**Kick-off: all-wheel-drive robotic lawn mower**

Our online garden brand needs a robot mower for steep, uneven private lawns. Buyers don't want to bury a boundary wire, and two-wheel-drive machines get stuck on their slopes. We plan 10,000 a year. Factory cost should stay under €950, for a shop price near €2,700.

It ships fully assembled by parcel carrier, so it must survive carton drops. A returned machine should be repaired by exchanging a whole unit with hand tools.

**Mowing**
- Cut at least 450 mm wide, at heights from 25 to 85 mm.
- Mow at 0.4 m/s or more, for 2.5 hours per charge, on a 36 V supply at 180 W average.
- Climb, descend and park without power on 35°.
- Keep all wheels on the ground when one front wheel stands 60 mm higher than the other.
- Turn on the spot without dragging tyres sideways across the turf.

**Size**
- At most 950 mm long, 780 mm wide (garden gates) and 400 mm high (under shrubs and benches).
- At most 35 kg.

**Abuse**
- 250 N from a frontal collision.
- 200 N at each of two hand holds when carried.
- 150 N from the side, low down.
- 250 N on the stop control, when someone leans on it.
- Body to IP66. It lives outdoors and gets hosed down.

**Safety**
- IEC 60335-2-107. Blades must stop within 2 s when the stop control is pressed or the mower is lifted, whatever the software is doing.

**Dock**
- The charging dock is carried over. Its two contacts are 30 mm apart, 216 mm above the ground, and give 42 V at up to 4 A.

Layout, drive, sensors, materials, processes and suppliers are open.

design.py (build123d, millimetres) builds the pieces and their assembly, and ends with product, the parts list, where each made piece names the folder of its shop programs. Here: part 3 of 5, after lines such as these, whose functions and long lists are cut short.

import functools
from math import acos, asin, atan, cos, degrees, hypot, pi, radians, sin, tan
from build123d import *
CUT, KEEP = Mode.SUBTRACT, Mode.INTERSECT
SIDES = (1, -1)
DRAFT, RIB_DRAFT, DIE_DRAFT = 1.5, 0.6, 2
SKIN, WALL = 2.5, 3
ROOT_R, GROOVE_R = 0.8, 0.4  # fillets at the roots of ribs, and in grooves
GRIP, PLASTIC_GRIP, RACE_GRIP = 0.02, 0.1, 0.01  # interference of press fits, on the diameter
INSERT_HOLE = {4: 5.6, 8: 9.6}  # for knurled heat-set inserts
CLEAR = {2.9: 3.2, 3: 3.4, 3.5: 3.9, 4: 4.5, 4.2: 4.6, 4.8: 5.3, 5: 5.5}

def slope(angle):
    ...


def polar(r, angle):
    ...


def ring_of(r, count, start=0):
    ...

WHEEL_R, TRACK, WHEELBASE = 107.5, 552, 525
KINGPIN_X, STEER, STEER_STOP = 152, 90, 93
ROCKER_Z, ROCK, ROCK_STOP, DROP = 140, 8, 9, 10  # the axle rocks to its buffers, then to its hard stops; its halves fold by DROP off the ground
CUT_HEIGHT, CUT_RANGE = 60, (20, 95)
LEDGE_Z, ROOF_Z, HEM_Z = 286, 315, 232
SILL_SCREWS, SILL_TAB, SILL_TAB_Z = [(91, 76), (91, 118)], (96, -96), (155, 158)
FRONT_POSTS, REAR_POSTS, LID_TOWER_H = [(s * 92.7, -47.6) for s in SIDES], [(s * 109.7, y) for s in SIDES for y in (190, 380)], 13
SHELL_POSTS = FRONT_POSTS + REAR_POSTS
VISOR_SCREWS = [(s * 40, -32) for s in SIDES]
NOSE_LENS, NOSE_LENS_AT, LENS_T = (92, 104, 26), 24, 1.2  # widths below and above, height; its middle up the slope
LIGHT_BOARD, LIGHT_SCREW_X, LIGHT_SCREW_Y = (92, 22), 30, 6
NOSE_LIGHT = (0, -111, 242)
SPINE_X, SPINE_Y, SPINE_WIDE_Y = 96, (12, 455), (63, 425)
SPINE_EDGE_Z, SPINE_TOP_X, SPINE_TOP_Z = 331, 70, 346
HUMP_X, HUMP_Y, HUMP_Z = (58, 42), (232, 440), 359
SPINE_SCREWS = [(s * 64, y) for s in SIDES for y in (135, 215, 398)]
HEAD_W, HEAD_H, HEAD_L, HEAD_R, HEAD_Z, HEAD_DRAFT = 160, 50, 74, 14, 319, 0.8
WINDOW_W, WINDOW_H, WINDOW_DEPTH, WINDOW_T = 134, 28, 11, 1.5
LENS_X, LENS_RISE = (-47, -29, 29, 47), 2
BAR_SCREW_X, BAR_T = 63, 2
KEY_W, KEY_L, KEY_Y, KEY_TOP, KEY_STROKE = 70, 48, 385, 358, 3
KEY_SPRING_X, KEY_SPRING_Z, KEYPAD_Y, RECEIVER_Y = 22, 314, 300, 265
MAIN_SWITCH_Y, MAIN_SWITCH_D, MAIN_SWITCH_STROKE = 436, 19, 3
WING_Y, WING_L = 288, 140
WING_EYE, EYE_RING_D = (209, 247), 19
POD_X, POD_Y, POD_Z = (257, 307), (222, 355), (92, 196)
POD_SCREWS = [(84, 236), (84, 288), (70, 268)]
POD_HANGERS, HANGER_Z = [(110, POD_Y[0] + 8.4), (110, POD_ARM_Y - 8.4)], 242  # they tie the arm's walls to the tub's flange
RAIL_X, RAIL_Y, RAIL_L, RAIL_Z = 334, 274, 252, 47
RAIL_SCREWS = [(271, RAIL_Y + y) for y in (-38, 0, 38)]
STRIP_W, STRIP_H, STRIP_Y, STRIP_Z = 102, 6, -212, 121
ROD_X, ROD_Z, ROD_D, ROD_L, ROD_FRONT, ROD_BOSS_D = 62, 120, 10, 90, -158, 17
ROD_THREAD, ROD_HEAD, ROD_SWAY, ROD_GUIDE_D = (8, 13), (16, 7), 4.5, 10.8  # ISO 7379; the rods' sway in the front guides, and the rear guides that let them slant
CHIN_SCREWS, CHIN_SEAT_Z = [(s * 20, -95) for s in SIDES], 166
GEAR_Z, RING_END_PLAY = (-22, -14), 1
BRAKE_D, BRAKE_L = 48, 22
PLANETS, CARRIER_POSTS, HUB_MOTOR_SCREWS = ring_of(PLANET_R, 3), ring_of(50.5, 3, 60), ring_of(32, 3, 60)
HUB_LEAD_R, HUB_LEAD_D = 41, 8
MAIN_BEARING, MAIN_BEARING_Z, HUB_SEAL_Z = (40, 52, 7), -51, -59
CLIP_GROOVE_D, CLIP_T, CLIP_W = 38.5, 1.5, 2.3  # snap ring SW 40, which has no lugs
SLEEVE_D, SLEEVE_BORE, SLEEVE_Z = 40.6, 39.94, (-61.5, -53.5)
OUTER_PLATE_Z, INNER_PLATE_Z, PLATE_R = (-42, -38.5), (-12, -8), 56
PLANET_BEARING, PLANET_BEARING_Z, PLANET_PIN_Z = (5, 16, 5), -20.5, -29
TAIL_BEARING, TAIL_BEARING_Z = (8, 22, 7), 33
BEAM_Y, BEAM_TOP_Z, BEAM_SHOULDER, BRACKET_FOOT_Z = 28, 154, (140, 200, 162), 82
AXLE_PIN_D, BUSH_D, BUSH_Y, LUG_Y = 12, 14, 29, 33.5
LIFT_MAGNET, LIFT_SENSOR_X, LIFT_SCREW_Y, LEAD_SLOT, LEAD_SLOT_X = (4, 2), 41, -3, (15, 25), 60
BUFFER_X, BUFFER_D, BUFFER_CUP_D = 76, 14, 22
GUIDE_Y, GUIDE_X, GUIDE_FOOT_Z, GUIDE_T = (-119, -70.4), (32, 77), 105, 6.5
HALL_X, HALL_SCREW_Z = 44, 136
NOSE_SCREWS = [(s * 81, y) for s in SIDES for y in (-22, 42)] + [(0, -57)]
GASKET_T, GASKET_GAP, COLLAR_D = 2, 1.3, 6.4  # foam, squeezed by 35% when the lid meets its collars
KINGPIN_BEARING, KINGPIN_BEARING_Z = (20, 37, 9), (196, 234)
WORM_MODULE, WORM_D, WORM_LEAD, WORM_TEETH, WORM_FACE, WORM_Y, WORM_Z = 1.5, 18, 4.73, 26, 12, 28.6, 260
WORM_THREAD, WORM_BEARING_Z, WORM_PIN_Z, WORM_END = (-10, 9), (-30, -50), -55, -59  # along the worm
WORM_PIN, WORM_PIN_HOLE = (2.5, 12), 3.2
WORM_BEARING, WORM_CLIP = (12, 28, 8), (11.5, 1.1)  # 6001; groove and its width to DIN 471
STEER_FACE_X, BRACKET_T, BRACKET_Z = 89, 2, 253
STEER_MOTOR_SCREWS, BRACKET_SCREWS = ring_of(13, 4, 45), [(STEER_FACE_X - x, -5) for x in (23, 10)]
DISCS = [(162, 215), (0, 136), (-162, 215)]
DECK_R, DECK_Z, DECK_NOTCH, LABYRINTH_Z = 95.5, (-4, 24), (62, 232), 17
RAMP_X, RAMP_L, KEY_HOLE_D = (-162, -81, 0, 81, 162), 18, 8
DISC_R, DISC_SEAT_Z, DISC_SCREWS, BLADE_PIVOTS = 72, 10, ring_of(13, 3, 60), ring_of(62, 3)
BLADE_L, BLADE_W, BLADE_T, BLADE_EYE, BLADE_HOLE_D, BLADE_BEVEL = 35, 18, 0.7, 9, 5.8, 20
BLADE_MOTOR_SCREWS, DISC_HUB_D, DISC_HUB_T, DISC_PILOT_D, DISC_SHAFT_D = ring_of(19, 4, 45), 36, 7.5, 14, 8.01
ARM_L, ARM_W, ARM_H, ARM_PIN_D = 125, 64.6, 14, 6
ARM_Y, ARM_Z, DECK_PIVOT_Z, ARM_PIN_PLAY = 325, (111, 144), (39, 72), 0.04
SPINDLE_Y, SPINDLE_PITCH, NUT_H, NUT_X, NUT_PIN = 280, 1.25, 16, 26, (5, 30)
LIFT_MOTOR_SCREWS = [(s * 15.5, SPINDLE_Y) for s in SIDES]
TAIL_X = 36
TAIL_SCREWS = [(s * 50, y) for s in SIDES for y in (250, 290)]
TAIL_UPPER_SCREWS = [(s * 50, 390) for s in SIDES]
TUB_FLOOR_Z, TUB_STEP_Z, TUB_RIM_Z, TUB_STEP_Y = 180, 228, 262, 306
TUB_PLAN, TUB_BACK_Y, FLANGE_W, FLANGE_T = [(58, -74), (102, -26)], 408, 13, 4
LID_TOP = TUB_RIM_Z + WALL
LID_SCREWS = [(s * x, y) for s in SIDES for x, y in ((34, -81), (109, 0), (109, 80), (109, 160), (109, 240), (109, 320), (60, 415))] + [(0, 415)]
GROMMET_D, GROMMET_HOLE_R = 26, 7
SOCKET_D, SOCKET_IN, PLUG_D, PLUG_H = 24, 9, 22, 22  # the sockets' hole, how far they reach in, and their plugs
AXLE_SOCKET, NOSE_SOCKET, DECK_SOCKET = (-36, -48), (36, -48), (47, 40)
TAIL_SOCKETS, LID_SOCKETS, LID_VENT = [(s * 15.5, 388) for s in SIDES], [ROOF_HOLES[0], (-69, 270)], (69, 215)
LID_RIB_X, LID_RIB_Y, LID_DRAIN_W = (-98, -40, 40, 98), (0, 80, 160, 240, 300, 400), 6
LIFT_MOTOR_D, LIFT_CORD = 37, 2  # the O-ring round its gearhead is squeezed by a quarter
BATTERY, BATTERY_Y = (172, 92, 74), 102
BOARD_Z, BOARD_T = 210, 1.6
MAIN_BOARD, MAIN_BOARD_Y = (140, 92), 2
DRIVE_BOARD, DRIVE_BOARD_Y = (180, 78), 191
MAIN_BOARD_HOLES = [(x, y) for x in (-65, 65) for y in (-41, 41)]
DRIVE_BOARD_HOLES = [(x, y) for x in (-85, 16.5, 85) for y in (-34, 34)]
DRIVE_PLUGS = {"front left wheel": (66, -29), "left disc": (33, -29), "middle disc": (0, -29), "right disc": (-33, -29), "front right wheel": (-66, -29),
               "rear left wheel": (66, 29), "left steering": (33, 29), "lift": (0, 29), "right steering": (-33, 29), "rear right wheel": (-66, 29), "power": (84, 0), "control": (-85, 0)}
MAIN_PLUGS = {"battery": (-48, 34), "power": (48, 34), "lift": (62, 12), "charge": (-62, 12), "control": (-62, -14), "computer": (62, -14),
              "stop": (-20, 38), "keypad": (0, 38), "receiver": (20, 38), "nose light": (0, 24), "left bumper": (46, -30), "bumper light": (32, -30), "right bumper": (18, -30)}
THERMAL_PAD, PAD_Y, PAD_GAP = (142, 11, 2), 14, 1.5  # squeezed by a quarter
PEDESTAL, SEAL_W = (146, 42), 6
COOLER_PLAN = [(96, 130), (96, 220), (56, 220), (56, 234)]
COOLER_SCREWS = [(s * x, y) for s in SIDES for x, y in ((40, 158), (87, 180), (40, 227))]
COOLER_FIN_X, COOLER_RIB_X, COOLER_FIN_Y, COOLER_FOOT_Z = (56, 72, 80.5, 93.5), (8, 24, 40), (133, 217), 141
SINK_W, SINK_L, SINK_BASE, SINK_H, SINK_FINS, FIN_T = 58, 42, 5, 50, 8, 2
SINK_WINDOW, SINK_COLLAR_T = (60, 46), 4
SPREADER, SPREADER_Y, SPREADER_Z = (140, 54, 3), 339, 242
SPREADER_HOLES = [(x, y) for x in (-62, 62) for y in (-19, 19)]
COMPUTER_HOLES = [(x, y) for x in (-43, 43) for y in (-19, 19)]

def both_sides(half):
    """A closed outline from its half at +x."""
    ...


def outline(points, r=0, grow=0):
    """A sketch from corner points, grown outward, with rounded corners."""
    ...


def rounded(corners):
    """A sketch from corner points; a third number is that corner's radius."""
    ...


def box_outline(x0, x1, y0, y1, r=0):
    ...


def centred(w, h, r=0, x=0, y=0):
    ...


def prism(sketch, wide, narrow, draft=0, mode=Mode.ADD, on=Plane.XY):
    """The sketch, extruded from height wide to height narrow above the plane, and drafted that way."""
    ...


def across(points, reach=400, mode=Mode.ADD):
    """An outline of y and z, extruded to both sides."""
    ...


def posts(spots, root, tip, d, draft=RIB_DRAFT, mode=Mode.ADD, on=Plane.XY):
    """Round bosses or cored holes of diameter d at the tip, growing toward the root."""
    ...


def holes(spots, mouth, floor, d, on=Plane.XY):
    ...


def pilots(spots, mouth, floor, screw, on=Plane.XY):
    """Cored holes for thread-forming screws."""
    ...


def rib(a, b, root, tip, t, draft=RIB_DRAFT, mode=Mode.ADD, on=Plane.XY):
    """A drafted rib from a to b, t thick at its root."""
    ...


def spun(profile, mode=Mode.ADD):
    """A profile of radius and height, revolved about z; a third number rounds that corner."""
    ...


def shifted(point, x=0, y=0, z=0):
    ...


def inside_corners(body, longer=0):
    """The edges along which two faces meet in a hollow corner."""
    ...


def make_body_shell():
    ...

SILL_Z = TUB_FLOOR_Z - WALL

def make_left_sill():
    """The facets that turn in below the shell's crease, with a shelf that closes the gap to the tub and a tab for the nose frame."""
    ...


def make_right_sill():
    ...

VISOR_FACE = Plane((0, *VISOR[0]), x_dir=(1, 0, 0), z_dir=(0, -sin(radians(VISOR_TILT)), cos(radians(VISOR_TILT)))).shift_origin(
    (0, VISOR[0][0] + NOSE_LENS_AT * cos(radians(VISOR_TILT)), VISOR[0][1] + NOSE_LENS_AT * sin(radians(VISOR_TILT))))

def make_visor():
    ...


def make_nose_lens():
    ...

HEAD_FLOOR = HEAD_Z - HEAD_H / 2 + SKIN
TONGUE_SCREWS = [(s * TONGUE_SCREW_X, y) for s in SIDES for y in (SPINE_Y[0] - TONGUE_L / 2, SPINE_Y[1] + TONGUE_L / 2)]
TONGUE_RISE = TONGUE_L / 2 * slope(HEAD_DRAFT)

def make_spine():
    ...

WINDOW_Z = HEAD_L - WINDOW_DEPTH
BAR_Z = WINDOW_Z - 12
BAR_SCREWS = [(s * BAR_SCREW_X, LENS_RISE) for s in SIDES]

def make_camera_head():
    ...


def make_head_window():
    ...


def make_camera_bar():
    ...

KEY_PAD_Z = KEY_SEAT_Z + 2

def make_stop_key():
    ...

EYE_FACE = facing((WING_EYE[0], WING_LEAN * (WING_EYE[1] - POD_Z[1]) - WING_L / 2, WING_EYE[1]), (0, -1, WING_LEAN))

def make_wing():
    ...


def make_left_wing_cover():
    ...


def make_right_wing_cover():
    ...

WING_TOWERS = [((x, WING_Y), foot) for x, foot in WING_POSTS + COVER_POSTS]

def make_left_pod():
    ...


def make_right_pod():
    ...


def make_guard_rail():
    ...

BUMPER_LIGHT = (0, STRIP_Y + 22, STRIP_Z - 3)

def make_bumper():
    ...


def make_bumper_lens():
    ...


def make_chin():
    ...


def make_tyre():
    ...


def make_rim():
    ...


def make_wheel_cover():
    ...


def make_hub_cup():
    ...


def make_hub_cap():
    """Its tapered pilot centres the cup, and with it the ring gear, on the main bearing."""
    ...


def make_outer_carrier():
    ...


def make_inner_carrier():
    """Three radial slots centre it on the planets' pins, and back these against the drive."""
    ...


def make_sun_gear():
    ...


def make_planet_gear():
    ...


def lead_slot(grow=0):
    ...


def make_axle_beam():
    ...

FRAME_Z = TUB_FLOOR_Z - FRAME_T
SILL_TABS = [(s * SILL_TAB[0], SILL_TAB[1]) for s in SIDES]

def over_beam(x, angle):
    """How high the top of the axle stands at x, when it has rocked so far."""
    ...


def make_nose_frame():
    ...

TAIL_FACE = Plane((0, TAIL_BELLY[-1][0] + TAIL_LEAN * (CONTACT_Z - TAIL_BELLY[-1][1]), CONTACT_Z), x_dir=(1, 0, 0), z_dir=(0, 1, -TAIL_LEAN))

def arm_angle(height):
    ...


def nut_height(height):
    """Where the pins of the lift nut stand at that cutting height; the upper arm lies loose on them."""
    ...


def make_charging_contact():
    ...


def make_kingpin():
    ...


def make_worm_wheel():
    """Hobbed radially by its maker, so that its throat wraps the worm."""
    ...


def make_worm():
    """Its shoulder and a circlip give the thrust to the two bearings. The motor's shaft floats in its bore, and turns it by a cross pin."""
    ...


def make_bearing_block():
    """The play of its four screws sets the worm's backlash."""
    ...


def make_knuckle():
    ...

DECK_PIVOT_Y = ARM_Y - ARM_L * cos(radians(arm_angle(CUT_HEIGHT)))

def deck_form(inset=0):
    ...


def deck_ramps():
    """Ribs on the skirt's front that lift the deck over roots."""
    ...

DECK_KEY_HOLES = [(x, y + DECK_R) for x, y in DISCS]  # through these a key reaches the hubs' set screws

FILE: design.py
def deck_moulding():
    top, cheek, ramps = DECK_Z[1], ARM_W / 2 + 2.7, deck_ramps()
    with BuildPart() as deck:
        add([deck_form(), ramps])
        fillet(inside_corners(deck.part, 10), ROOT_R)
        add(deck_form(SKIN), mode=CUT)
        for s in SIDES:
            rib((s * cheek, DECK_PIVOT_Y - 16), (s * cheek, DECK_PIVOT_Y + 16), top - 0.5, DECK_PIVOT_Z[1] + ARM_H / 2, 3.8)
            for y in (-13, 13):
                rib((s * cheek, DECK_PIVOT_Y + y), (s * (cheek + 14), DECK_PIVOT_Y + y), top - 0.5, DECK_PIVOT_Z[1], 2.8)
        fillet(inside_corners(deck.part, 40), ROOT_R)
        for s in SIDES:
            for y in (-13, 13):
                rib((s * (cheek + 13), DECK_PIVOT_Y + y), (s * DISCS[0][0], DISCS[0][1] + y), top - 0.5, top + 9, 2.2)
            rib((0, DISCS[1][1] - 14), (s * DISCS[0][0], DISCS[0][1] - 14), top - 0.5, top + 9, 2.2)
        posts(DISCS, top - 0.5, top + 9, 63, DRAFT)
        posts(DISCS, top - 1, LABYRINTH_Z, 52.5, DRAFT)
        posts(DISCS, LABYRINTH_Z, top - SKIN, 48, DRAFT, CUT)
        fillet(inside_corners(deck.part).filter_by_position(Axis.Z, top - SKIN - 0.1, top + 0.1), ROOT_R)
        posts(DISCS, top + 9, top, 58, DRAFT, CUT)
        fillet([e for e in inside_corners(deck.part) if e.is_closed], GROOVE_R)
        holes(DISCS, top, LABYRINTH_Z, 25.2)
        holes([(x + u, y + v) for x, y in DISCS for u, v in BLADE_MOTOR_SCREWS], top, LABYRINTH_Z, CLEAR[4])
    return deck.part


def make_deck():
    moulding = deck_moulding()
    with BuildPart() as deck:
        add(moulding)
        holes([(DECK_PIVOT_Y, z) for z in DECK_PIVOT_Z], -40, 40, ARM_PIN_D, Plane.YZ)
        for x, y in DECK_KEY_HOLES:
            holes([(x, HUB_SET_Z)], -y - 2, 6 - y, KEY_HOLE_D, Plane.XZ)
    return deck.part


BLADE_SEAT_Z = 1.5


def disc_underside():
    return [(0, DISC_SEAT_Z - WALL), (30, DISC_SEAT_Z - WALL), (51, BLADE_SEAT_Z), (DISC_R, BLADE_SEAT_Z)]


def make_cutting_disc():
    with BuildPart() as disc:
        spun(disc_underside() + [(DISC_R - 0.1, BLADE_SEAT_Z + 6), (DISC_R - 2.3, BLADE_SEAT_Z + 6), (DISC_R - 2.4, BLADE_SEAT_Z + WALL), (51.4, BLADE_SEAT_Z + WALL), (30.4, DISC_SEAT_Z), (30.2, LABYRINTH_Z + 2.5), (28.2, LABYRINTH_Z + 2.5), (28, DISC_SEAT_Z), (0, DISC_SEAT_Z)])
        posts(BLADE_PIVOTS, BLADE_SEAT_Z + 1, BLADE_SEAT_Z + 11.5, 10.5, DRAFT)
        holes(BLADE_PIVOTS, BLADE_SEAT_Z, BLADE_SEAT_Z + 9, INSERT_HOLE[4])
        holes([(0, 0)], DISC_SEAT_Z, 0, DISC_PILOT_D + 0.2)
        holes(DISC_SCREWS, DISC_SEAT_Z, 0, CLEAR[4])
    return disc.part


DISC_HUB_Z = (DISC_SEAT_Z - WALL, DISC_SEAT_Z + DISC_HUB_T)
HUB_SET_Z = DISC_SEAT_Z + DISC_HUB_T / 2


def make_disc_hub():
    (foot, top), r, pilot, bore = DISC_HUB_Z, DISC_HUB_D / 2, DISC_PILOT_D / 2, DISC_SHAFT_D / 2
    with BuildPart() as hub:
        spun([(bore, foot), (pilot - 0.5, foot), (pilot, foot + 0.5), (pilot, DISC_SEAT_Z), (r, DISC_SEAT_Z), (r, top), (bore, top)])
        holes(DISC_SCREWS, DISC_SEAT_Z, top, 4)
        holes([(0, HUB_SET_Z)], 0, r, 4, Plane.YZ)
    return hub.part


def make_blade():
    edge = BLADE_W / 2
    back = edge - BLADE_T / slope(BLADE_BEVEL)
    with BuildPart() as blade:
        prism(outline(both_sides([(edge, 0), (back, BLADE_T)])), -BLADE_EYE, BLADE_L - BLADE_EYE, on=Plane.YZ)
        holes([(0, 0)], 0, BLADE_T, BLADE_HOLE_D)
    return blade.part

ARM_RAIL_X, ARM_WINDOW_Y = ARM_W / 2 - 2.8, -47.5
ARM_ENDS = [(0, ARM_W / 2), (-ARM_L, ARM_W / 2 + 0.6)]  # y and half width of its two pivots


def make_lift_arm():
    """From its pivot on the frame to the deck's pivot at -y."""
    x, h, window = ARM_RAIL_X, ARM_H / 2, ARM_WINDOW_Y
    struts = (-10.2, window + 21.2, window - 21.2)
    with BuildPart() as arm:
        for y0, y1 in (struts[:2], (struts[2], 9 - ARM_L)):
            prism(box_outline(-x, x, y0, y1), 0, 1.25)
        for s in SIDES:
            rib((s * x, 0), (s * x, -ARM_L), 0, h, 4, 1)
            rib((s * x, window - 22), (-s * x, 11 - ARM_L), 0, h - 1, 2.2, 1)
        for y in struts:
            rib((-x, y), (x, y), 0, h - 1, 2.2, 1)
        fillet(inside_corners(arm.part).filter_by_position(Axis.Z, 0, h - 2), ROOT_R)
        mirror(about=Plane.XY)
        for s in SIDES:
            for y, reach in ARM_ENDS:
                posts([(y, 0)], s * 22, s * reach, ARM_H, 0, on=Plane.YZ)
        holes([(y, 0) for y, _ in ARM_ENDS], -40, 40, ARM_PIN_D, Plane.YZ)
    return arm.part


NUT_PIN_X, NUT_HOLE_X = TAIL_X + 2.5, 6


def make_lift_nut():
    """Its two pins carry the upper arm, and run in the tail frame's slots."""
    with BuildPart() as nut:
        for s in SIDES:
            posts([(0, 0)], 0, s * NUT_H / 2, 13.8, 1)
            posts([(0, 0)], s * 3, s * NUT_X, 11.6, 0, on=Plane.YZ)
        for s in SIDES:
            holes([(0, 0)], s * NUT_X, s * NUT_HOLE_X, NUT_PIN[0] - PLASTIC_GRIP, Plane.YZ)
        holes([(0, 0)], -NUT_H, NUT_H, 8)
    return nut.part


# Tub, lid and coolers
MAIN_BOARD_SCREWS = [(x, MAIN_BOARD_Y + y) for x, y in MAIN_BOARD_HOLES]
DRIVE_BOARD_SCREWS = [(x, DRIVE_BOARD_Y + y) for x, y in DRIVE_BOARD_HOLES]
SPREADER_SCREWS = [(x, SPREADER_Y + y) for x, y in SPREADER_HOLES]
BOTH_POD_SCREWS, BOTH_POD_HANGERS, BOTH_SILL_SCREWS = ([(s * x, y) for s in SIDES for x, y in spots] for spots in (POD_SCREWS, POD_HANGERS, SILL_SCREWS))
FLOOR_SOCKETS = [AXLE_SOCKET, NOSE_SOCKET, DECK_SOCKET]
SEAL_D, SEAL_DEPTH, SEAL_AT = 3, 2.25, 0.5


def tub_plan(grow=0):
    return outline(both_sides(TUB_PLAN + [(TUB_PLAN[1][0], TUB_BACK_Y)]), 12 + grow, grow)


@functools.cache
def tub_form(inset=0):
    floor, step, r = TUB_FLOOR_Z + inset, TUB_STEP_Z + inset, 1.5 * WALL - inset
    foot, head = (TUB_STEP_Y + 2 - inset - (TUB_RIM_Z - z) * slope(DRAFT) for z in (floor, step))
    with BuildPart() as form:
        prism(tub_plan(-inset), TUB_RIM_Z, floor - 5, DRAFT)
        prism(rounded([(-100, floor), (foot, floor, r + 0.5), (head, step, 2 * WALL - r), (450, step), (450, 300), (-100, 300)]), -120, 120, mode=KEEP, on=Plane.YZ)
        fillet(form.faces().sort_by(Axis.Z)[0].edges().sort_by(Axis.Y)[0], r)  # it runs on all round the floor and the step
    return form.part


def pedestal_plan(grow=0):
    return centred(PEDESTAL[0] + 2 * grow, PEDESTAL[1] + 2 * grow, 5 + grow, y=DRIVE_BOARD_Y)


def sink_window(grow=0):
    return centred(SINK_WINDOW[0] + 2 * grow, SINK_WINDOW[1] + 2 * grow, 1 + grow, y=SPREADER_Y)


def make_tub():
    floor, step, under = TUB_FLOOR_Z + WALL, TUB_STEP_Z + WALL, TUB_RIM_Z - FLANGE_T
    side, end = (size / 2 + 1.2 + ROOT_R for size in BATTERY[:2])  # the battery lies between the root fillets of its ribs
    frame_bosses = (NOSE_SCREWS + TAIL_SCREWS + BOTH_POD_SCREWS, TUB_FLOOR_Z), (TAIL_UPPER_SCREWS, TUB_STEP_Z)
    board_bosses = (MAIN_BOARD_SCREWS + DRIVE_BOARD_SCREWS, floor, BOARD_Z), (SPREADER_SCREWS, step, SPREADER_Z)
    with BuildPart() as tub:
        add(tub_form())
        prism(tub_plan(FLANGE_W), TUB_RIM_Z, under, DRAFT)
        fillet(inside_corners(tub.part), WALL / 2)
        add(tub_form(WALL), mode=CUT)
        with BuildSketch(Plane.XY.offset(TUB_RIM_Z)):
            add(tub_plan(SEAL_AT + 1.9))
            add(tub_plan(SEAL_AT - 1.9), mode=CUT)
        extrude(amount=-SEAL_DEPTH, mode=CUT)
        fillet(inside_corners(tub.part), GROOVE_R)
        for s in SIDES:
            rib((-98, BATTERY_Y + s * end), (98, BATTERY_Y + s * end), floor - 1, floor + 12, 2.4)
            rib((s * side, BATTERY_Y - 30), (s * side, BATTERY_Y + 30), floor - 1, floor + 12, 2.4)
            rib((s * 50, BATTERY_Y + end), (s * 50, TUB_STEP_Y - 2), floor - 1, floor + 10, 2.4)
            rib((s * 81, NOSE_SCREWS[0][1]), (s * 81, BATTERY_Y - end), floor - 1, floor + 10, 2.4)
        for y in (TAIL_SCREWS[0][1], 20):
            rib((-98, y), (98, y), floor - 1, floor + 10, 2.4)
        for spots, base in frame_bosses:
            posts(spots, base + 2, base + 19.5, 9.8)
        for spots, base, top in board_bosses:
            posts(spots, base - 1, top, 7)
        posts(COOLER_SCREWS, floor - 1, floor + 14, 8.4)
        posts(LID_SCREWS, under + 1, under - 12, 7.2)
        prism(sink_window(SINK_COLLAR_T), step - 1, SPREADER_Z - GASKET_GAP, RIB_DRAFT)
        fillet(inside_corners(tub.part, 3), ROOT_R)
        for spots, base in frame_bosses:
            pilots(spots, base, base + 17, 4.8)
        for spots, base, top in board_bosses:
            pilots(spots, top, base - 0.5, 3.5)
        pilots(COOLER_SCREWS, TUB_FLOOR_Z, floor + 11.5, 4.2)
        pilots(LID_SCREWS, TUB_RIM_Z, under - 12, 3.5)
        holes(SHELL_POSTS, TUB_RIM_Z, under, CLEAR[4.2])
        posts(BOTH_POD_HANGERS, under + 1, HANGER_Z, 8.4)
        for x, y in BOTH_POD_HANGERS:
            rib((x, y), (x * 0.91, y), under + 1, HANGER_Z, 3)
        pilots(BOTH_POD_HANGERS, HANGER_Z, HANGER_Z + 15, 4.2)
        posts(BOTH_SILL_SCREWS, floor - 1, floor + 14, 7)
        pilots(BOTH_SILL_SCREWS, TUB_FLOOR_Z, floor + 11.5, 3.5)
        posts([(0, SPINDLE_Y)], floor - 1, floor + 5, LIFT_MOTOR_D + 8, DRAFT)
        posts([(0, SPINDLE_Y)], floor + 5, floor, LIFT_MOTOR_D + 1.5 * LIFT_CORD, mode=CUT)
        prism(pedestal_plan(0.5), floor + 11, TUB_FLOOR_Z, RIB_DRAFT, CUT)
        prism(sink_window(), SPREADER_Z, TUB_STEP_Z, RIB_DRAFT, CUT)
        holes(FLOOR_SOCKETS, TUB_FLOOR_Z, floor, SOCKET_D)
        holes(TAIL_SOCKETS, TUB_STEP_Z, step, SOCKET_D)
        holes([(0, SPINDLE_Y)], TUB_FLOOR_Z, floor, 12.2)
        holes(LIFT_MOTOR_SCREWS, TUB_FLOOR_Z, floor, CLEAR[3])
    return tub.part


def make_tub_lid():
    with BuildPart() as lid:
        prism(tub_plan(FLANGE_W), TUB_RIM_Z, LID_TOP, DRAFT)
        for x in LID_RIB_X:  # with gaps that let rain run off
            for y0, y1 in zip(LID_RIB_Y, LID_RIB_Y[1:]):
                rib((x, y0), (x, y1 - LID_DRAIN_W), LID_TOP - 1, LID_TOP + 6, 2.2)
        for y in LID_RIB_Y:
            rib((-99.5, y), (99.5, y), LID_TOP - 1, LID_TOP + 6, 2.2)
        holes([LID_VENT], TUB_RIM_Z, LID_TOP, 8)
        holes(LID_SCREWS, TUB_RIM_Z, LID_TOP, CLEAR[3.5])
        posts(REAR_POSTS, LID_TOP - 1, LID_TOP + LID_TOWER_H, 9)
        posts(SHELL_POSTS, LID_TOP + LID_TOWER_H, TUB_RIM_Z, CLEAR[4.2] - 0.1, mode=CUT)
        holes(LID_SOCKETS, TUB_RIM_Z, LID_TOP, SOCKET_D)
    return lid.part


def make_heat_spreader():
    with BuildPart() as spreader:
        prism(centred(*SPREADER[:2], 5), 0, SPREADER[2])
        holes(SPREADER_HOLES, 0, SPREADER[2], CLEAR[3.5])
        holes(COMPUTER_HOLES, 0, SPREADER[2], CLEAR[3])
    return spreader.part


def make_spreader_gasket():
    with BuildPart() as gasket:
        prism(sink_window(SINK_COLLAR_T), 0, GASKET_T)
        prism(sink_window(), 0, GASKET_T, mode=CUT)
    return gasket.part


def sink_section():
    pitch, edge = (SINK_W - FIN_T) / (SINK_FINS - 1), SINK_W / 2
    gaps = [(y - k * pitch, z) for k in range(SINK_FINS - 1) for y, z in ((edge - FIN_T, SINK_H), (edge - FIN_T, SINK_BASE), (edge - pitch, SINK_BASE), (edge - pitch, SINK_H))]
    return [(-edge, 0), (edge, 0), (edge, SINK_H), *gaps, (-edge, SINK_H)]


def make_heat_sink():
    """It hangs under the computer's spreader, out of the tub and in the draught through the tail frame."""
    with BuildPart() as sink:
        across(sink_section(), SINK_L / 2)
    return sink.part


PEDESTAL_Z, GROOVE_Z = BOARD_Z - PAD_GAP, TUB_FLOOR_Z - GASKET_GAP


def cooler_plan(grow=0):
    return outline(both_sides(COOLER_PLAN), 5, grow)


def cooler_room(inset):
    """The open air under the plate and in the pedestal."""
    with BuildPart() as room:
        prism(pedestal_plan(-inset), TUB_FLOOR_Z - inset - 1, PEDESTAL_Z - inset, DIE_DRAFT)
        prism(cooler_plan(20), COOLER_FOOT_Z, TUB_FLOOR_Z - inset - 0.5)
    return room.part


def cooler_fins():
    inside, roof, (y0, y1) = cooler_room(2), PEDESTAL_Z - 2, COOLER_FIN_Y
    with BuildPart() as fins:
        for s in SIDES:
            for x in COOLER_FIN_X:
                rib((s * x, y0), (s * x, y1), roof, COOLER_FOOT_Z, 4.2, 1)
            for x in COOLER_RIB_X:
                rib((s * x, DRIVE_BOARD_Y - PEDESTAL[1] / 2 + 1), (s * x, DRIVE_BOARD_Y + PEDESTAL[1] / 2 - 1), roof, FRAME_Z + 1, 3, 1)
        add(inside, mode=KEEP)
    return fins.part


def make_driver_cooler():
    """Its pedestal rises through the tub's floor to the pads under the drivers' slugs; its fins stand in the draught of the discs."""
    room, fins = cooler_room(WALL), cooler_fins()
    with BuildPart() as cooler:
        prism(cooler_plan(), FRAME_Z, TUB_FLOOR_Z, DIE_DRAFT)
        prism(pedestal_plan(SEAL_W), TUB_FLOOR_Z, GROOVE_Z, 5, CUT)
        prism(pedestal_plan(), GROOVE_Z, PEDESTAL_Z, DIE_DRAFT)
        add(room, mode=CUT)
        add(fins)
        posts(COOLER_SCREWS, TUB_FLOOR_Z, FRAME_Z, CLEAR[4.2], 3, CUT)
    return cooler.part


def make_cooler_gasket():
    with BuildPart() as gasket:
        prism(pedestal_plan(SEAL_W - 0.4), 0, GASKET_T)
        prism(pedestal_plan(0.6), 0, GASKET_T, mode=CUT)
    return gasket.part


def bare_board(size, spots, d):
    with BuildPart() as board:
        prism(centred(*size, 3), 0, BOARD_T)
        holes(spots, 0, BOARD_T, d)
    return board.part


def make_main_board():
    return bare_board(MAIN_BOARD, MAIN_BOARD_HOLES, 3.7)


def make_drive_board():
    return bare_board(DRIVE_BOARD, DRIVE_BOARD_HOLES, 3.7)


def make_light_board():
    return bare_board(LIGHT_BOARD, [(s * LIGHT_SCREW_X, LIGHT_SCREW_Y) for s in SIDES], 3.2)


# Springs
BUMPER_SPRING, KEY_SPRING = (15, 1.5, 36.6), (10, 0.7, KEY_TOP - 2 - KEY_SPRING_Z)  # outside, wire, fitted length


def tube(outside, bore, z0, z1):
    with BuildPart() as part:
        posts([(0, 0)], z0, z1, outside, 0)
        if bore:
            holes([(0, 0)], z0, z1, bore)
    return part.part


def make_bumper_spring():
    outside, wire, length = BUMPER_SPRING
    return tube(outside, outside - 2 * wire, 0, length)


def make_key_spring():
    outside, wire, length = KEY_SPRING
    return tube(outside, outside - 2 * wire, 0, length)


# Standard parts and bought units
def screw_with(head, d, length, socket, tip=0.12):
    """A screw below z = 0, under a head of that profile, with a hexagon socket."""
    top = head[-1][1]
    with BuildPart() as screw:
        spun([(0, -length), (d * (0.1 if tip > 0.5 else 0.38), -length), (d / 2, tip * d - length), (d / 2, 0), *head, (0, top)])
        with BuildSketch(Plane.XY.offset(top)):
            RegularPolygon(socket / 2, 6, major_radius=False)
        extrude(amount=-0.55 * (top - head[0][1]), mode=CUT)
    return screw.part


def make_tapping_screw(d, length):
    return screw_with([(0.95 * d, 0), (0.95 * d, 0.48 * d), (0.64 * d, 0.83 * d)], d, length, 0.7 * d, 0.8)


def make_cap_screw(d, length):  # ISO 4762
    r = {3: 2.75, 4: 3.5, 5: 4.25}[d]
    return screw_with([(r, 0), (r, 0.9 * d), (r - 0.1 * d, d)], d, length, {3: 2.5, 4: 3, 5: 4}[d])


def make_button_screw(d, length):  # ISO 7380
    return screw_with([(0.95 * d, 0), (0.95 * d, 0.08 * d), (0.86 * d, 0.22 * d), (0.68 * d, 0.42 * d), (0.39 * d, 0.55 * d)], d, length, 0.625 * d)


def make_shoulder_screw(d, thread, shoulder_d, shoulder, head_d, head):
    """Its shoulder stands on z = 0."""
    top = shoulder + head
    with BuildPart() as screw:
        spun([(0, -thread), (0.4 * d, -thread), (d / 2, 0.5 - thread), (d / 2, 0), (shoulder_d / 2, 0), (shoulder_d / 2, shoulder), (head_d / 2, shoulder), (head_d / 2, top - 0.5), (head_d / 2 - 0.5, top), (0, top)])
        with BuildSketch(Plane.XY.offset(top)):
            RegularPolygon(d / 3, 6, major_radius=False)
        extrude(amount=-0.6 * head, mode=CUT)
    return screw.part


def make_set_screw(d, length):  # ISO 4026
    with BuildPart() as screw:
        spun([(0, -length), (0.38 * d, -length), (d / 2, 0.12 * d - length), (d / 2, 0), (0, 0)])
        with BuildSketch():
            RegularPolygon(d / 4, 6, major_radius=False)
        extrude(amount=-0.39 * d, mode=CUT)
    return screw.part


def make_thin_nut():  # ISO 4035 M8
    with BuildPart() as nut:
        with BuildSketch():
            RegularPolygon(6.5, 6, major_radius=False)
            Circle(4, mode=CUT)
        extrude(amount=4)
    return nut.part


def make_insert(d, length):
    return tube(INSERT_HOLE[d], d, -length, 0)


def make_dowel(d, length):  # ISO 2338
    with BuildPart() as dowel:
        spun([(0, 0), (0.4 * d, 0), (d / 2, 0.1 * d), (d / 2, length - 0.1 * d), (0.4 * d, length), (0, length)])
    return dowel.part


def make_inner_ring(bore, outside, width):
    return tube(bore + 0.32 * (outside - bore), bore, 0, width)


def make_outer_ring(bore, outside, width):
    return tube(outside, bore + 0.32 * (outside - bore) + 0.1, 0, width)


def make_lip_seal(shaft, outside, width):
    """The dust lip lies at z = 0."""
    with BuildPart() as seal:
        r, big = shaft / 2, outside / 2
        spun([(r + 0.8, 1.4), (r, 0.3), (r, 0), (big, 0), (big, width), (big - 1.2, width), (big - 1.2, 1.2), (r + 2.2, 1.2), (r + 1.6, width - 0.5), (r + 0.6, width - 0.5), (r, width - 1.5)])
    return seal.part


def make_o_ring(bore, cord):
    with BuildPart() as ring:
        Torus((bore + cord) / 2, cord / 2)
    return ring.part


def make_circlip(groove, outside, t):
    with BuildPart() as clip:
        add(tube(outside, groove, 0, t))
        prism(box_outline(-1.5, 1.5, 0, outside), 0, t, mode=CUT)
    return clip.part


def make_e_clip(groove, outside, t):  # DIN 6799
    with BuildPart() as clip:
        add(tube(outside, groove, 0, t))
        prism(outline(both_sides([(0.42 * groove, 0), (0.42 * groove, 0.35 * groove), (0.55 * groove, outside)])), 0, t, mode=CUT)
    return clip.part


def make_flanged_bush():
    with BuildPart() as bush:
        spun([(AXLE_PIN_D / 2 + 0.02, -10), (BUSH_D / 2, -10), (BUSH_D / 2, 0), (10, 0), (10, 1), (AXLE_PIN_D / 2 + 0.02, 1)])
    return bush.part


PIN_GRIP, AXLE_PIN_GRIP = 73.8, 73.4


def make_clevis_pin(d, grip, groove, width):  # grooved for DIN 6799
    r, end, head = d / 2, grip + 4, d / 2 + 2.5
    with BuildPart() as pin:
        spun([(0, -end), (r - 0.6, -end), (r, 0.6 - end), (r, -grip - width), (groove / 2, -grip - width), (groove / 2, -grip), (r, -grip), (r, 0), (head, 0), (head, d / 3), (0, d / 3)])
    return pin.part


GROMMET_HOLES = ring_of(GROMMET_HOLE_R, 4)


def make_grommet():
    """For a wall from z = 0 to 3. Each way is shut by a membrane, which hugs the cable that pierces it."""
    r = GROMMET_D / 2
    with BuildPart() as grommet:
        spun([(0, -2), (r, -2), (r + 1.5, 0), (r, 0), (r, WALL), (r + 2.5, WALL), (r + 2.5, WALL + 2), (0, WALL + 2)])
        holes(GROMMET_HOLES, -2, 1, 5.2)
        holes(GROMMET_HOLES, WALL + 2, 2, 5.2)
    return grommet.part


def make_lead_grommet():
    """It lines the slot through which the leads leave the front axle."""
    with BuildPart() as grommet:
        prism(lead_slot(1.5), BEAM_TOP_Z, BEAM_TOP_Z + 1.5)
        prism(lead_slot(), BEAM_TOP_Z, BEAM_TOP_Z - WALL)
        prism(lead_slot(1), BEAM_TOP_Z - WALL, BEAM_TOP_Z - WALL - 1.5, 30)
        prism(lead_slot(-1.5), BEAM_TOP_Z + 1.5, BEAM_TOP_Z - WALL - 1.5, mode=CUT)
    return grommet.part


def make_socket():
    """It snaps into a wall from z = 0 to -3, on the seal under its flange; the plug screws on to its collar."""
    r = SOCKET_D / 2
    with BuildPart() as socket:
        spun([(0, -SOCKET_IN), (r - 0.3, -SOCKET_IN), (r + 0.5, -WALL), (r, -WALL), (r, 0), (r + 2.5, 0), (r + 2.5, 2), (PLUG_D / 2, 2), (PLUG_D / 2, 8), (0, 8)])
    return socket.part


def make_plug():
    """Its body is moulded over the leads."""
    r = PLUG_D / 2
    with BuildPart() as plug:
        spun([(0, 8), (r, 8), (r, 2.5), (r + 2, 2.5), (r + 2, 10), (r, 11), (r, PLUG_H - 1), (r - 1, PLUG_H), (0, PLUG_H)])
    return plug.part


def make_lid_seal():
    path = tub_plan(SEAL_AT).face().outer_wire()
    with BuildPart() as seal:
        with BuildSketch(Plane(path @ 0, z_dir=path % 0)):
            Circle(SEAL_D / 2)
        sweep(path=path)
    return seal.part


def block(w, l, h, r=0):
    with BuildPart() as part:
        prism(centred(w, l, r), 0, h)
    return part.part


def make_hub_stator():
    face = INNER_PLATE_Z[1]
    with BuildPart() as stator:
        spun([(4.1, face - 3), (10, face - 3), (10, face), (44, face), (44, face + 7), (27, face + 7), (27, face + 11), (37, face + 11), (37, face + 32), (4.1, face + 32)])
        holes([(0, 0)], face + 32, face + 32 - BRAKE_L, BRAKE_D)
        for angle in range(10, 360, 20):
            rib(polar(27.5, angle), polar(38, angle), face + 11, face + 32, 2.5, 0, CUT)
        holes(HUB_MOTOR_SCREWS, face, face + 7, 4)
        posts([(-HUB_LEAD_R, 0)], face + 1, INNER_PLATE_Z[0], HUB_LEAD_D - 0.3, 0)
    return stator.part


def make_hub_brake():
    """It lies in the stator's hub. Springs shut it on the rotor whenever its coil is off."""
    top = INNER_PLATE_Z[1] + 32
    return tube(BRAKE_D, 8.2, top - BRAKE_L, top)


def make_hub_rotor():
    face, end = INNER_PLATE_Z[1], TAIL_BEARING_Z + TAIL_BEARING[2]
    with BuildPart() as rotor:
        spun([(0, GEAR_Z[0] - 1), (4, GEAR_Z[0] - 1), (4, face + 32.2), (7, face + 32.2), (7, face + 35), (37.5, face + 35), (37.5, face + 9), (42.5, face + 9), (42.5, face + 38),
              (6, face + 38), (6, TAIL_BEARING_Z), (4, TAIL_BEARING_Z), (4, end), (0, end)])
        prism(box_outline(3, 5, -5, 5), GEAR_Z[0] - 1, GEAR_Z[1] + 1, mode=CUT)
    return rotor.part


def motor_case(steps, shaft, screws, d, depth):
    """A round motor behind its face at z = 0: steps of radius and height, with a pilot and tapped holes."""
    with BuildPart() as case:
        spun([(0, steps[-1][1]), *reversed(steps), (shaft / 2 + 0.1, steps[0][1]), (shaft / 2 + 0.1, -12), (0, -12)])
        holes(screws, 0, -depth, d)
    return case.part


def motor_shaft(d, length, flat=None):
    with BuildPart() as shaft:
        spun([(0, -11.9), (d / 2, -11.9), (d / 2, length - 0.4), (d / 2 - 0.4, length), (0, length)])
        if flat:
            prism(box_outline(d / 2 - 0.5, d, -d, d), *flat, mode=CUT)
    return shaft.part


def make_steering_motor():
    return motor_case([(8, 2), (8, 0), (16, 0), (16, -30), (15.5, -30), (15.5, -72), (14, -72), (14, -80)], 6, STEER_MOTOR_SCREWS, 3, 7)


def make_steering_shaft():
    plain = motor_shaft(6, 14)
    with BuildPart() as shaft:
        add(plain)
        holes([(0, KINGPIN_X + WORM_PIN_Z - STEER_FACE_X)], -4, 4, WORM_PIN[0], Plane.YZ)
    return shaft.part


def make_blade_motor():
    return motor_case([(12.5, 2.5), (12.5, 0), (28.5, 0), (28.5, -44), (25, -48)], 8, BLADE_MOTOR_SCREWS, 4, 8)


def make_lift_motor():
    return motor_case([(6, 3), (6, 0), (LIFT_MOTOR_D / 2, 0), (LIFT_MOTOR_D / 2, -24), (16.5, -24), (16.5, -54), (15, -54), (15, -64)], 8, [(x, 0) for x, _ in LIFT_MOTOR_SCREWS], 3, 7)


def make_camera_module():
    """Two cameras and a time-of-flight pair on one board; z = 0 lies on the camera bar."""
    front = WINDOW_Z + WINDOW_T - BAR_Z + BAR_T
    with BuildPart() as module:
        prism(centred(2 * BAR_SCREW_X + 10, 20, 3), -1.6, 0)
        prism(centred(112, 20, 2), -9, -1.6)
        posts([(x, 0) for x in LENS_X], 0, front, 12, 0)
        posts([(x, 0) for x in LENS_X], front, front - 1.5, 5, 50, CUT)
        holes([(s * BAR_SCREW_X, 0) for s in SIDES], -2, 0, CLEAR[2.9])
    return module.part


def make_side_camera():
    with BuildPart() as camera:
        spun([(0, -18), (6.45, -18), (6.45, 0), (5, 0), (3, -1.2), (0, -0.8)])
    return camera.part


def make_stop_switch():
    with BuildPart() as switch:
        spun([(0, -24), (5.9, -24), (5.9, -4.5), (6.4, -WALL), (5.9, -WALL), (5.9, 0), (7.5, 0), (7.5, 2), (5.5, 2), (5.5, 14), (3.1, 14), (3.1, 2), (0, 2)])
    return switch.part


def make_stop_plunger():
    top = KEY_PAD_Z - ROOF_Z
    with BuildPart() as plunger:
        spun([(0, 6), (3, 6), (3, top - 4), (4.5, top - 4), (4.5, top), (0, top)])
    return plunger.part


def make_main_switch():
    r = MAIN_SWITCH_D / 2
    with BuildPart() as switch:
        spun([(0, -30), (r - 0.5, -30), (r - 0.5, -6), (r + 0.5, -SKIN), (r, -SKIN), (r, 0), (r + 1.5, 0), (r + 1, 1.5), (7.6, 1.5), (7.6, -7), (0, -7)])
    return switch.part


def make_flange_sensor():
    with BuildPart() as sensor:
        prism(box_outline(-7, 7, -22, 6, 2), 0, 6)
        holes([(0, 0)], 0, 6, CLEAR[3])
    return sensor.part


def make_vent():
    with BuildPart() as vent:
        spun([(0, -5), (3, -5), (3, 0), (5.5, 0), (5.5, 1.6), (4.5, 2.4), (3, 2.4), (2.8, 1.6), (0, 1.6)])
    return vent.part


def make_snap_vent():
    with BuildPart() as vent:
        spun([(0, -6), (3.4, -6), (4.5, -WALL), (4, -WALL), (4, 0), (7, 0), (7, 3), (6, 4), (0, 4)])
    return vent.part


def make_computer():
    with BuildPart() as computer:
        prism(centred(96, 48, 3), 0, 7)
        prism(centred(74, 40, 2), 7, 12)
        prism(centred(24, 8, 1, -20, -27), 1, 9)  # the socket of the cameras
        prism(centred(8, 12, 1, 51), 1, 9)  # the socket of supply and data
        holes(COMPUTER_HOLES, 0, 7, 3)
    return computer.part


# Places
LEFT, RIGHT, FRONT, BACK, UP, DOWN = (1, 0, 0), (-1, 0, 0), (0, -1, 0), (0, 1, 0), (0, 0, 1), (0, 0, -1)


def place(at, z=UP, x=None):
    return Plane(tuple(at), x_dir=x, z_dir=z).location


def places(spots, z, way=UP):
    return [place((x, y, z), way) for x, y in spots]


def point(location, *local):
    return [round(v, 2) for v in (location * Pos(*local)).position]


def named(piece, *numbers):
    return [f"{piece}-{n}" for n in numbers]


def share(piece, each, k=0):
    """The copies of a piece that belong to the unit k, of which each has so many."""
    return named(piece, *range(k * each + 1, (k + 1) * each + 1))


def put(copies, way=None, travel=30, **more):
    return {"put": [copies] if isinstance(copies, str) else copies, **({"from": way, "travel": travel} if way else {}), **more}


def group(name, *steps):
    return {"group": name, "steps": list(steps)}


def female(spots, d, pitch, z0, z1):
    return [{"male": False, "d": d, "pitch": pitch, "from": [x, y, z0], "to": [x, y, z1]} for x, y in spots]


def cable(d, *way):
    """A cable along a line of corners, each rounded to 3.3 diameters. A body's name stands before the corners that it carries."""
    body, corners = "frame", []
    for step in way:
        if isinstance(step, str):
            body = step
        else:
            corners.append((body, Vector(step)))
    runs = [(b - a).normalized() for (_, a), (_, b) in zip(corners, corners[1:])]
    through = [(*corners[0], runs[0])]
    for (body, corner), before, after in zip(corners[1:], runs, runs[1:]):
        back = 3.3 * d * slope(before.get_angle(after) / 2)
        through += [(body, corner - before * back, before), (body, corner + after * back, after)]
    through.append((*corners[-1], runs[-1]))
    apart = [p for p, q in zip(through, through[1:]) if (p[1] - q[1]).length > 1] + through[-1:]
    return {"d": d, "finish": "black rubber", "through": [[body, [round(v, 2) for v in at], [round(v, 3) for v in heading]] for body, at, heading in apart]}


def to_plug(plug, z, seat=8, pole=(0, 0)):
    """The last two corners of a cable that comes down from the height z into a plug of the main or the drive board."""
    board, name = plug.split(": ")
    (x, y), middle = (MAIN_PLUGS[name], MAIN_BOARD_Y) if board == "main" else (DRIVE_PLUGS[name], DRIVE_BOARD_Y)
    return [(x + pole[0], middle + y + pole[1], height) for height in (z, BOARD_Z + BOARD_T + seat)]


def on_axis(socket, x, y, *heights):
    """Corners of a cable that runs in line with a socket, so far off its middle."""
    return [(socket[0] + x, socket[1] + y, z) for z in heights]


def into_side(socket, corner):
    """The last corner of a cable, and its level end in the side of the plug on that socket."""
    way = Vector(corner[0] - socket[0], corner[1] - socket[1]).normalized() * PLUG_D / 2
    return [corner, (socket[0] + way.X, socket[1] + way.Y, corner[2])]


def through_grommet(grommet, hole, *heights):
    return [(grommet[0] + GROMMET_HOLES[hole][0], grommet[1] + GROMMET_HOLES[hole][1], z) for z in heights]


def hub_lead(s, y):
    """From a wheel motor's stator, between its planets and out through the spigot."""
    top = WHEEL_R + HUB_LEAD_R
    return [(s * (TRACK / 2 + z), y, height) for z, height in ((INNER_PLATE_Z[0], top), (-29, top), (-29, WHEEL_R), (-92, WHEEL_R))]


if __name__ == "__main__":
    CORNERS = [(s, y) for y in (0, WHEELBASE) for s in SIDES]
    HUBS = [place((s * TRACK / 2, y, WHEEL_R), (s, 0, 0), DOWN) for s, y in CORNERS]
    TYRES = [place((s * TRACK / 2, y, WHEEL_R), LEFT, DOWN) for s, y in CORNERS]
    REAR = Pos(0, WHEELBASE, 0)
    PINS = [Pos(s * KINGPIN_X, WHEELBASE, 0) * Rot(0, 0, 90 - 90 * s) for s in SIDES]
    WORMS = [place((s * KINGPIN_X, WHEELBASE + WORM_Y, WORM_Z), (s, 0, 0), FRONT) for s in SIDES]
    STEER_MOTORS = [worm * Pos(0, 0, STEER_FACE_X - KINGPIN_X) for worm in WORMS]
    HEADS = [place((0, SPINE_Y[0], HEAD_Z), FRONT, LEFT), place((0, SPINE_Y[1], HEAD_Z), BACK, RIGHT)]
    WINGS = [Pos(0, WING_Y, 0) * Rot(0, 0, 90 - 90 * s) for s in SIDES]
    RAILS = [Pos(0, RAIL_Y, 0) * Rot(0, 0, 90 - 90 * s) for s in SIDES]
    DECK = Pos(0, 0, CUT_HEIGHT)
    SPINDLES = [DECK * Pos(x, y, 0) * Rot(0, 0, 90) for x, y in DISCS]
    BLADE_MOTORS = [spindle * place((0, 0, DECK_Z[1]), DOWN, LEFT) for spindle in SPINDLES]
    BLADES = [spindle * Rot(0, 0, angle) * Pos(*BLADE_PIVOTS[0], 0) for spindle in SPINDLES for angle in (0, 120, 240)]
    ARMS = [Pos(0, ARM_Y, z) * Rot(-arm_angle(CUT_HEIGHT), 0, 0) for z in ARM_Z]
    ARM_PINS = [(ARM_Y, z) for z in ARM_Z] + [(DECK_PIVOT_Y, CUT_HEIGHT + z) for z in DECK_PIVOT_Z]
    LIFT_MOTOR = place((0, SPINDLE_Y, TUB_FLOOR_Z + WALL), DOWN, LEFT)
    NUT_Z, NUT_RANGE = nut_height(CUT_HEIGHT), [nut_height(h) - nut_height(CUT_HEIGHT) for h in CUT_RANGE]
    STOP_NUT_Z = nut_height(CUT_RANGE[0]) - NUT_H / 2 - 4
    SPINDLE_L = TUB_FLOOR_Z + WALL - STOP_NUT_Z + 2
    HALVES = [Rot(0, 0, 90 - 90 * s) for s in SIDES]
    LIFT_SENSORS = [half * place((LIFT_SENSOR_X, LIFT_SCREW_Y, BEAM_TOP_Z - WALL), DOWN, LEFT) for half in HALVES]
    HALLS = [Pos(s * HALL_X, GUIDE_Y[1] + GUIDE_T / 2 - (FRAME_Z - HALL_SCREW_Z) * slope(1), HALL_SCREW_Z) * Rot(-1, 0, 0) * place((0, 0, 0), BACK, RIGHT) for s in SIDES]
    HUMP_TILT = degrees(atan((HUMP_Z - SPINE_TOP_Z + 2) / (HUMP_Y[1] - HUMP_Y[0])))
    KEYPAD = Pos(0, KEYPAD_Y, HUMP_Z - (KEYPAD_Y - HUMP_Y[0]) * slope(HUMP_TILT)) * Rot(-HUMP_TILT, 0, 0)
    LIGHTS = [Pos(*shifted(NOSE_LIGHT, z=-BOARD_T)), place(shifted(BUMPER_LIGHT, y=BOARD_T), FRONT, RIGHT)]
    EYE_Y = WING_Y + EYE_FACE.origin.Y + 0.5
    BUFFER_H = FRAME_Z - over_beam(BUFFER_X + BUFFER_D / 2, ROCK)
    SOCKETS = places(FLOOR_SOCKETS, TUB_FLOOR_Z, DOWN) + places(TAIL_SOCKETS, TUB_STEP_Z, DOWN) + places(LID_SOCKETS, LID_TOP)

    MAIN_SWITCH, HOLDER_AT = Pos(0, MAIN_SWITCH_Y, SPINE_TOP_Z), TAIL_FACE.location

    tyre, rim, wheel_cover, hub_cup, hub_cap = make_tyre(), make_rim(), make_wheel_cover(), make_hub_cup(), make_hub_cap()
    outer_carrier, inner_carrier, sun_gear, planet_gear = make_outer_carrier(), make_inner_carrier(), make_sun_gear(), make_planet_gear()
    hub_stator, hub_rotor, hub_brake, planet_pin, nut_pin = make_hub_stator(), make_hub_rotor(), make_hub_brake(), make_dowel(5, 20), make_dowel(*NUT_PIN)
    hub_seal, hub_o_ring, hub_circlip, wear_sleeve = make_lip_seal(SLEEVE_D, 52, 5), make_o_ring(124, 2), make_circlip(CLIP_GROOVE_D, CLIP_GROOVE_D + 2 * CLIP_W, CLIP_T), tube(SLEEVE_D, SLEEVE_BORE, *SLEEVE_Z)
    main_rings, planet_rings, tail_rings, kingpin_rings, worm_rings = ((make_inner_ring(*b), make_outer_ring(*b)) for b in (MAIN_BEARING, PLANET_BEARING, TAIL_BEARING, KINGPIN_BEARING, WORM_BEARING))
    kingpin, knuckle, worm, worm_wheel = make_kingpin(), make_knuckle(), make_worm(), make_worm_wheel()
    kingpin_seal, kingpin_circlip, ring_magnet, angle_sensor, vent = make_lip_seal(24, 37, 5), make_circlip(15.2, 20, 1), tube(34, 26, 0, 2), block(18, 9, 6, 1), make_vent()
    steering_motor, steering_shaft, bearing_block, worm_circlip = make_steering_motor(), make_steering_shaft(), make_bearing_block(), make_circlip(WORM_CLIP[0], 15, 1)
    blade_motor, blade_shaft = make_blade_motor(), motor_shaft(8, DECK_Z[1] - DISC_HUB_Z[0], (7, 13.5))  # the end of the flat keeps a loose hub from dropping
    cutting_disc, disc_hub, blade, lift_arm = make_cutting_disc(), make_disc_hub(), make_blade(), make_lift_arm()
    camera_head, head_window, camera_bar, camera_module = make_camera_head(), make_head_window(), make_camera_bar(), make_camera_module()
    wing, guard_rail, contact, side_camera, light_board = make_wing(), make_guard_rail(), make_charging_contact(), make_side_camera(), make_light_board()
    axle_beam, bush, clevis_pin, lift_magnet = make_axle_beam(), make_flanged_bush(), make_clevis_pin(ARM_PIN_D - ARM_PIN_PLAY, PIN_GRIP, 5, 0.75), tube(LIFT_MAGNET[0], 0, 0, LIFT_MAGNET[1])
    flange_sensor, buffer, magnet, socket, plug, thermal_pad = make_flange_sensor(), tube(BUFFER_D, 0, 0, BUFFER_H), tube(12, 6, 0, 3), make_socket(), make_plug(), block(*THERMAL_PAD)
    bumper_spring, key_spring, cable_seal = make_bumper_spring(), make_key_spring(), tube(11, 4, 0, 12)
    bumper_rod, blade_screw = make_shoulder_screw(*ROD_THREAD, ROD_D, ROD_L, *ROD_HEAD), make_shoulder_screw(4, 7, 5.5, BLADE_SEAT_Z, 9, 2.5)
    small_clip, large_clip, insert_m4, insert_m8 = make_e_clip(5, 11, 0.7), make_e_clip(9, 18.5, 1.1), make_insert(4, 8), make_insert(8, 12)
    t29x95, t29x13, t35x95, t35x13, t35x16 = (make_tapping_screw(*s) for s in ((2.9, 9.5), (2.9, 13), (3.5, 9.5), (3.5, 13), (3.5, 16)))
    t42x16, t42x19, t42x32, t48x19 = (make_tapping_screw(*s) for s in ((4.2, 16), (4.2, 19), (4.2, 32), (4.8, 19)))
    c3x8, c3x10, c4x10, c4x12, c5x16 = (make_cap_screw(*s) for s in ((3, 8), (3, 10), (4, 10), (4, 12), (5, 16)))
    b3x8, b4x10, b4x12, b4x25 = (make_button_screw(*s) for s in ((3, 8), (4, 10), (4, 12), (4, 25)))
    worm_pin, set4x12 = make_dowel(*WORM_PIN), make_set_screw(4, 12)

    assembly = Compound(children=[
        make_tub(),  # Tub-1
        make_tub_lid(),  # Tub lid-1
        Pos(0, 0, TUB_RIM_Z - SEAL_DEPTH + SEAL_D / 2) * make_lid_seal(),  # Lid seal-1
        *[at * t35x16 for at in places(LID_SCREWS, LID_TOP)],  # Lid screw
        *[at * socket for at in SOCKETS],  # Socket
        *[at * plug for at in SOCKETS],  # Plug
        Pos(*LID_VENT, LID_TOP) * make_snap_vent(),  # Tub vent-1
        Pos(0, BATTERY_Y, TUB_FLOOR_Z + WALL) * block(*BATTERY, 5),  # Battery-1
        Pos(0, BATTERY_Y, TUB_FLOOR_Z + WALL + BATTERY[2]) * block(150, 60, 7),  # Battery pad-1
        Pos(0, MAIN_BOARD_Y, BOARD_Z) * make_main_board(),  # Main board-1
        Pos(0, DRIVE_BOARD_Y, BOARD_Z) * make_drive_board(),  # Drive board-1
        *[at * t35x95 for at in places(MAIN_BOARD_SCREWS + DRIVE_BOARD_SCREWS, BOARD_Z + BOARD_T)],  # Board screw
        make_driver_cooler(),  # Driver cooler-1
        Pos(0, 0, GROOVE_Z) * make_cooler_gasket(),  # Cooler gasket-1
        *[at * t42x16 for at in places(COOLER_SCREWS, FRAME_Z, DOWN)],  # Cooler screw
        *[Pos(0, DRIVE_BOARD_Y + row * PAD_Y, PEDESTAL_Z) * thermal_pad for row in SIDES],  # Thermal pad
        Pos(0, 0, SPREADER_Z - GASKET_GAP) * make_spreader_gasket(),  # Spreader gasket-1
        place((0, SPREADER_Y, SPREADER_Z), DOWN, BACK) * make_heat_sink(),  # Heat sink-1
        Pos(0, SPREADER_Y, SPREADER_Z) * make_heat_spreader(),  # Heat spreader-1
        Pos(0, SPREADER_Y, SPREADER_Z + SPREADER[2]) * make_computer(),  # Vision computer-1
        *[Pos(0, SPREADER_Y, 0) * at * c3x8 for at in places(COMPUTER_HOLES, SPREADER_Z, DOWN)],  # Computer screw
        *[at * t35x13 for at in places(SPREADER_SCREWS, SPREADER_Z + SPREADER[2])],  # Spreader screw

        make_body_shell(),  # Body shell-1
        *[at * t42x19 for at in places(FRONT_POSTS, TUB_RIM_Z - FLANGE_T, DOWN)],  # Front shell screw
        *[at * t42x32 for at in places(REAR_POSTS, TUB_RIM_Z - FLANGE_T, DOWN)],  # Rear shell screw
        make_left_sill(),  # Left sill-1
        make_right_sill(),  # Right sill-1
        *[at * t35x16 for at in places(BOTH_SILL_SCREWS, SILL_Z, DOWN)],  # Sill screw
        *[at * b4x10 for at in places(SILL_TABS, SILL_TAB_Z[0], DOWN)],  # Sill tab screw
        make_visor(),  # Visor-1
        *[at * t35x13 for at in places(VISOR_SCREWS, LEDGE_Z + SKIN)],  # Visor screw
        VISOR_FACE.offset(-LENS_T).location * make_nose_lens(),  # Nose lens-1
        *[at * light_board for at in LIGHTS],  # Light board
        *[at * place((s * LIGHT_SCREW_X, LIGHT_SCREW_Y, 0), DOWN) * t29x95 for at in LIGHTS for s in SIDES],  # Light screw
        make_spine(),  # Spine-1
        *[at * t42x16 for at in places(SPINE_SCREWS, ROOF_Z - WALL, DOWN)],  # Spine screw
        *[at * camera_head for at in HEADS],  # Camera head
        *[at * t35x13 for at in places(TONGUE_SCREWS, HEAD_FLOOR - SKIN + TONGUE_RISE - 0.02, DOWN)],  # Head screw
        *[at * Pos(0, LENS_RISE, WINDOW_Z) * head_window for at in HEADS],  # Head window
        *[at * Pos(0, LENS_RISE, BAR_Z - BAR_T) * camera_bar for at in HEADS],  # Camera bar
        *[at * Pos(0, LENS_RISE, BAR_Z - BAR_T) * camera_module for at in HEADS],  # Camera module
        *[head * at * t29x13 for head in HEADS for at in places(BAR_SCREWS, BAR_Z - BAR_T - BOARD_T, DOWN)],  # Camera screw
        Pos(0, KEY_Y, 0) * make_stop_key(),  # Stop key-1
        *[Pos(s * KEY_SPRING_X, KEY_Y, KEY_SPRING_Z) * key_spring for s in SIDES],  # Key spring
        Pos(0, KEY_Y, ROOF_Z) * make_stop_switch(),  # Stop switch-1
        Pos(0, KEY_Y, ROOF_Z) * make_stop_plunger(),  # Stop switch plunger-1
        MAIN_SWITCH * make_main_switch(),  # Main switch-1
        MAIN_SWITCH * tube(15, 0, MAIN_SWITCH_STROKE - 7, 1.5),  # Main switch button-1
        KEYPAD * block(64, 50, 0.6, 5),  # Keypad-1
        Pos(0, RECEIVER_Y, ROOF_Z) * block(50, 50, 14, 4),  # Satellite receiver-1

        make_left_pod(),  # Left pod-1
        make_right_pod(),  # Right pod-1
        *[at * t48x19 for at in places(BOTH_POD_SCREWS, TUB_FLOOR_Z - WALL, DOWN)],  # Pod screw
        *[at * t42x16 for at in places(BOTH_POD_HANGERS, HANGER_Z - SKIN, DOWN)],  # Hanger screw
        *[at * wing for at in WINGS],  # Wing
        Pos(0, WING_Y, 0) * make_left_wing_cover(),  # Left wing cover-1
        Pos(0, WING_Y, 0) * make_right_wing_cover(),  # Right wing cover-1
        *[place((s * x, y, top - SKIN), DOWN) * t35x13 for s in SIDES for (x, y), top in WING_TOWERS],  # Wing screw
        *[place((s * WING_EYE[0], EYE_Y, WING_EYE[1]), FRONT) * side_camera for s in SIDES],  # Side camera
        *[at * guard_rail for at in RAILS],  # Guard rail
        *[place((s * x, y, POD_Z[0] - WALL), DOWN) * t42x16 for s in SIDES for x, y in RAIL_SCREWS],  # Rail screw

        make_nose_frame(),  # Nose frame-1
        *[at * t48x19 for at in places(NOSE_SCREWS, FRAME_Z, DOWN)],  # Nose frame screw
        make_chin(),  # Chin-1
        *[at * b4x12 for at in places(CHIN_SCREWS, CHIN_SEAT_Z - SKIN, DOWN)],  # Chin screw
        make_bumper(),  # Bumper-1
        place((0, STRIP_Y + WALL, STRIP_Z), FRONT, LEFT) * make_bumper_lens(),  # Bumper lens-1
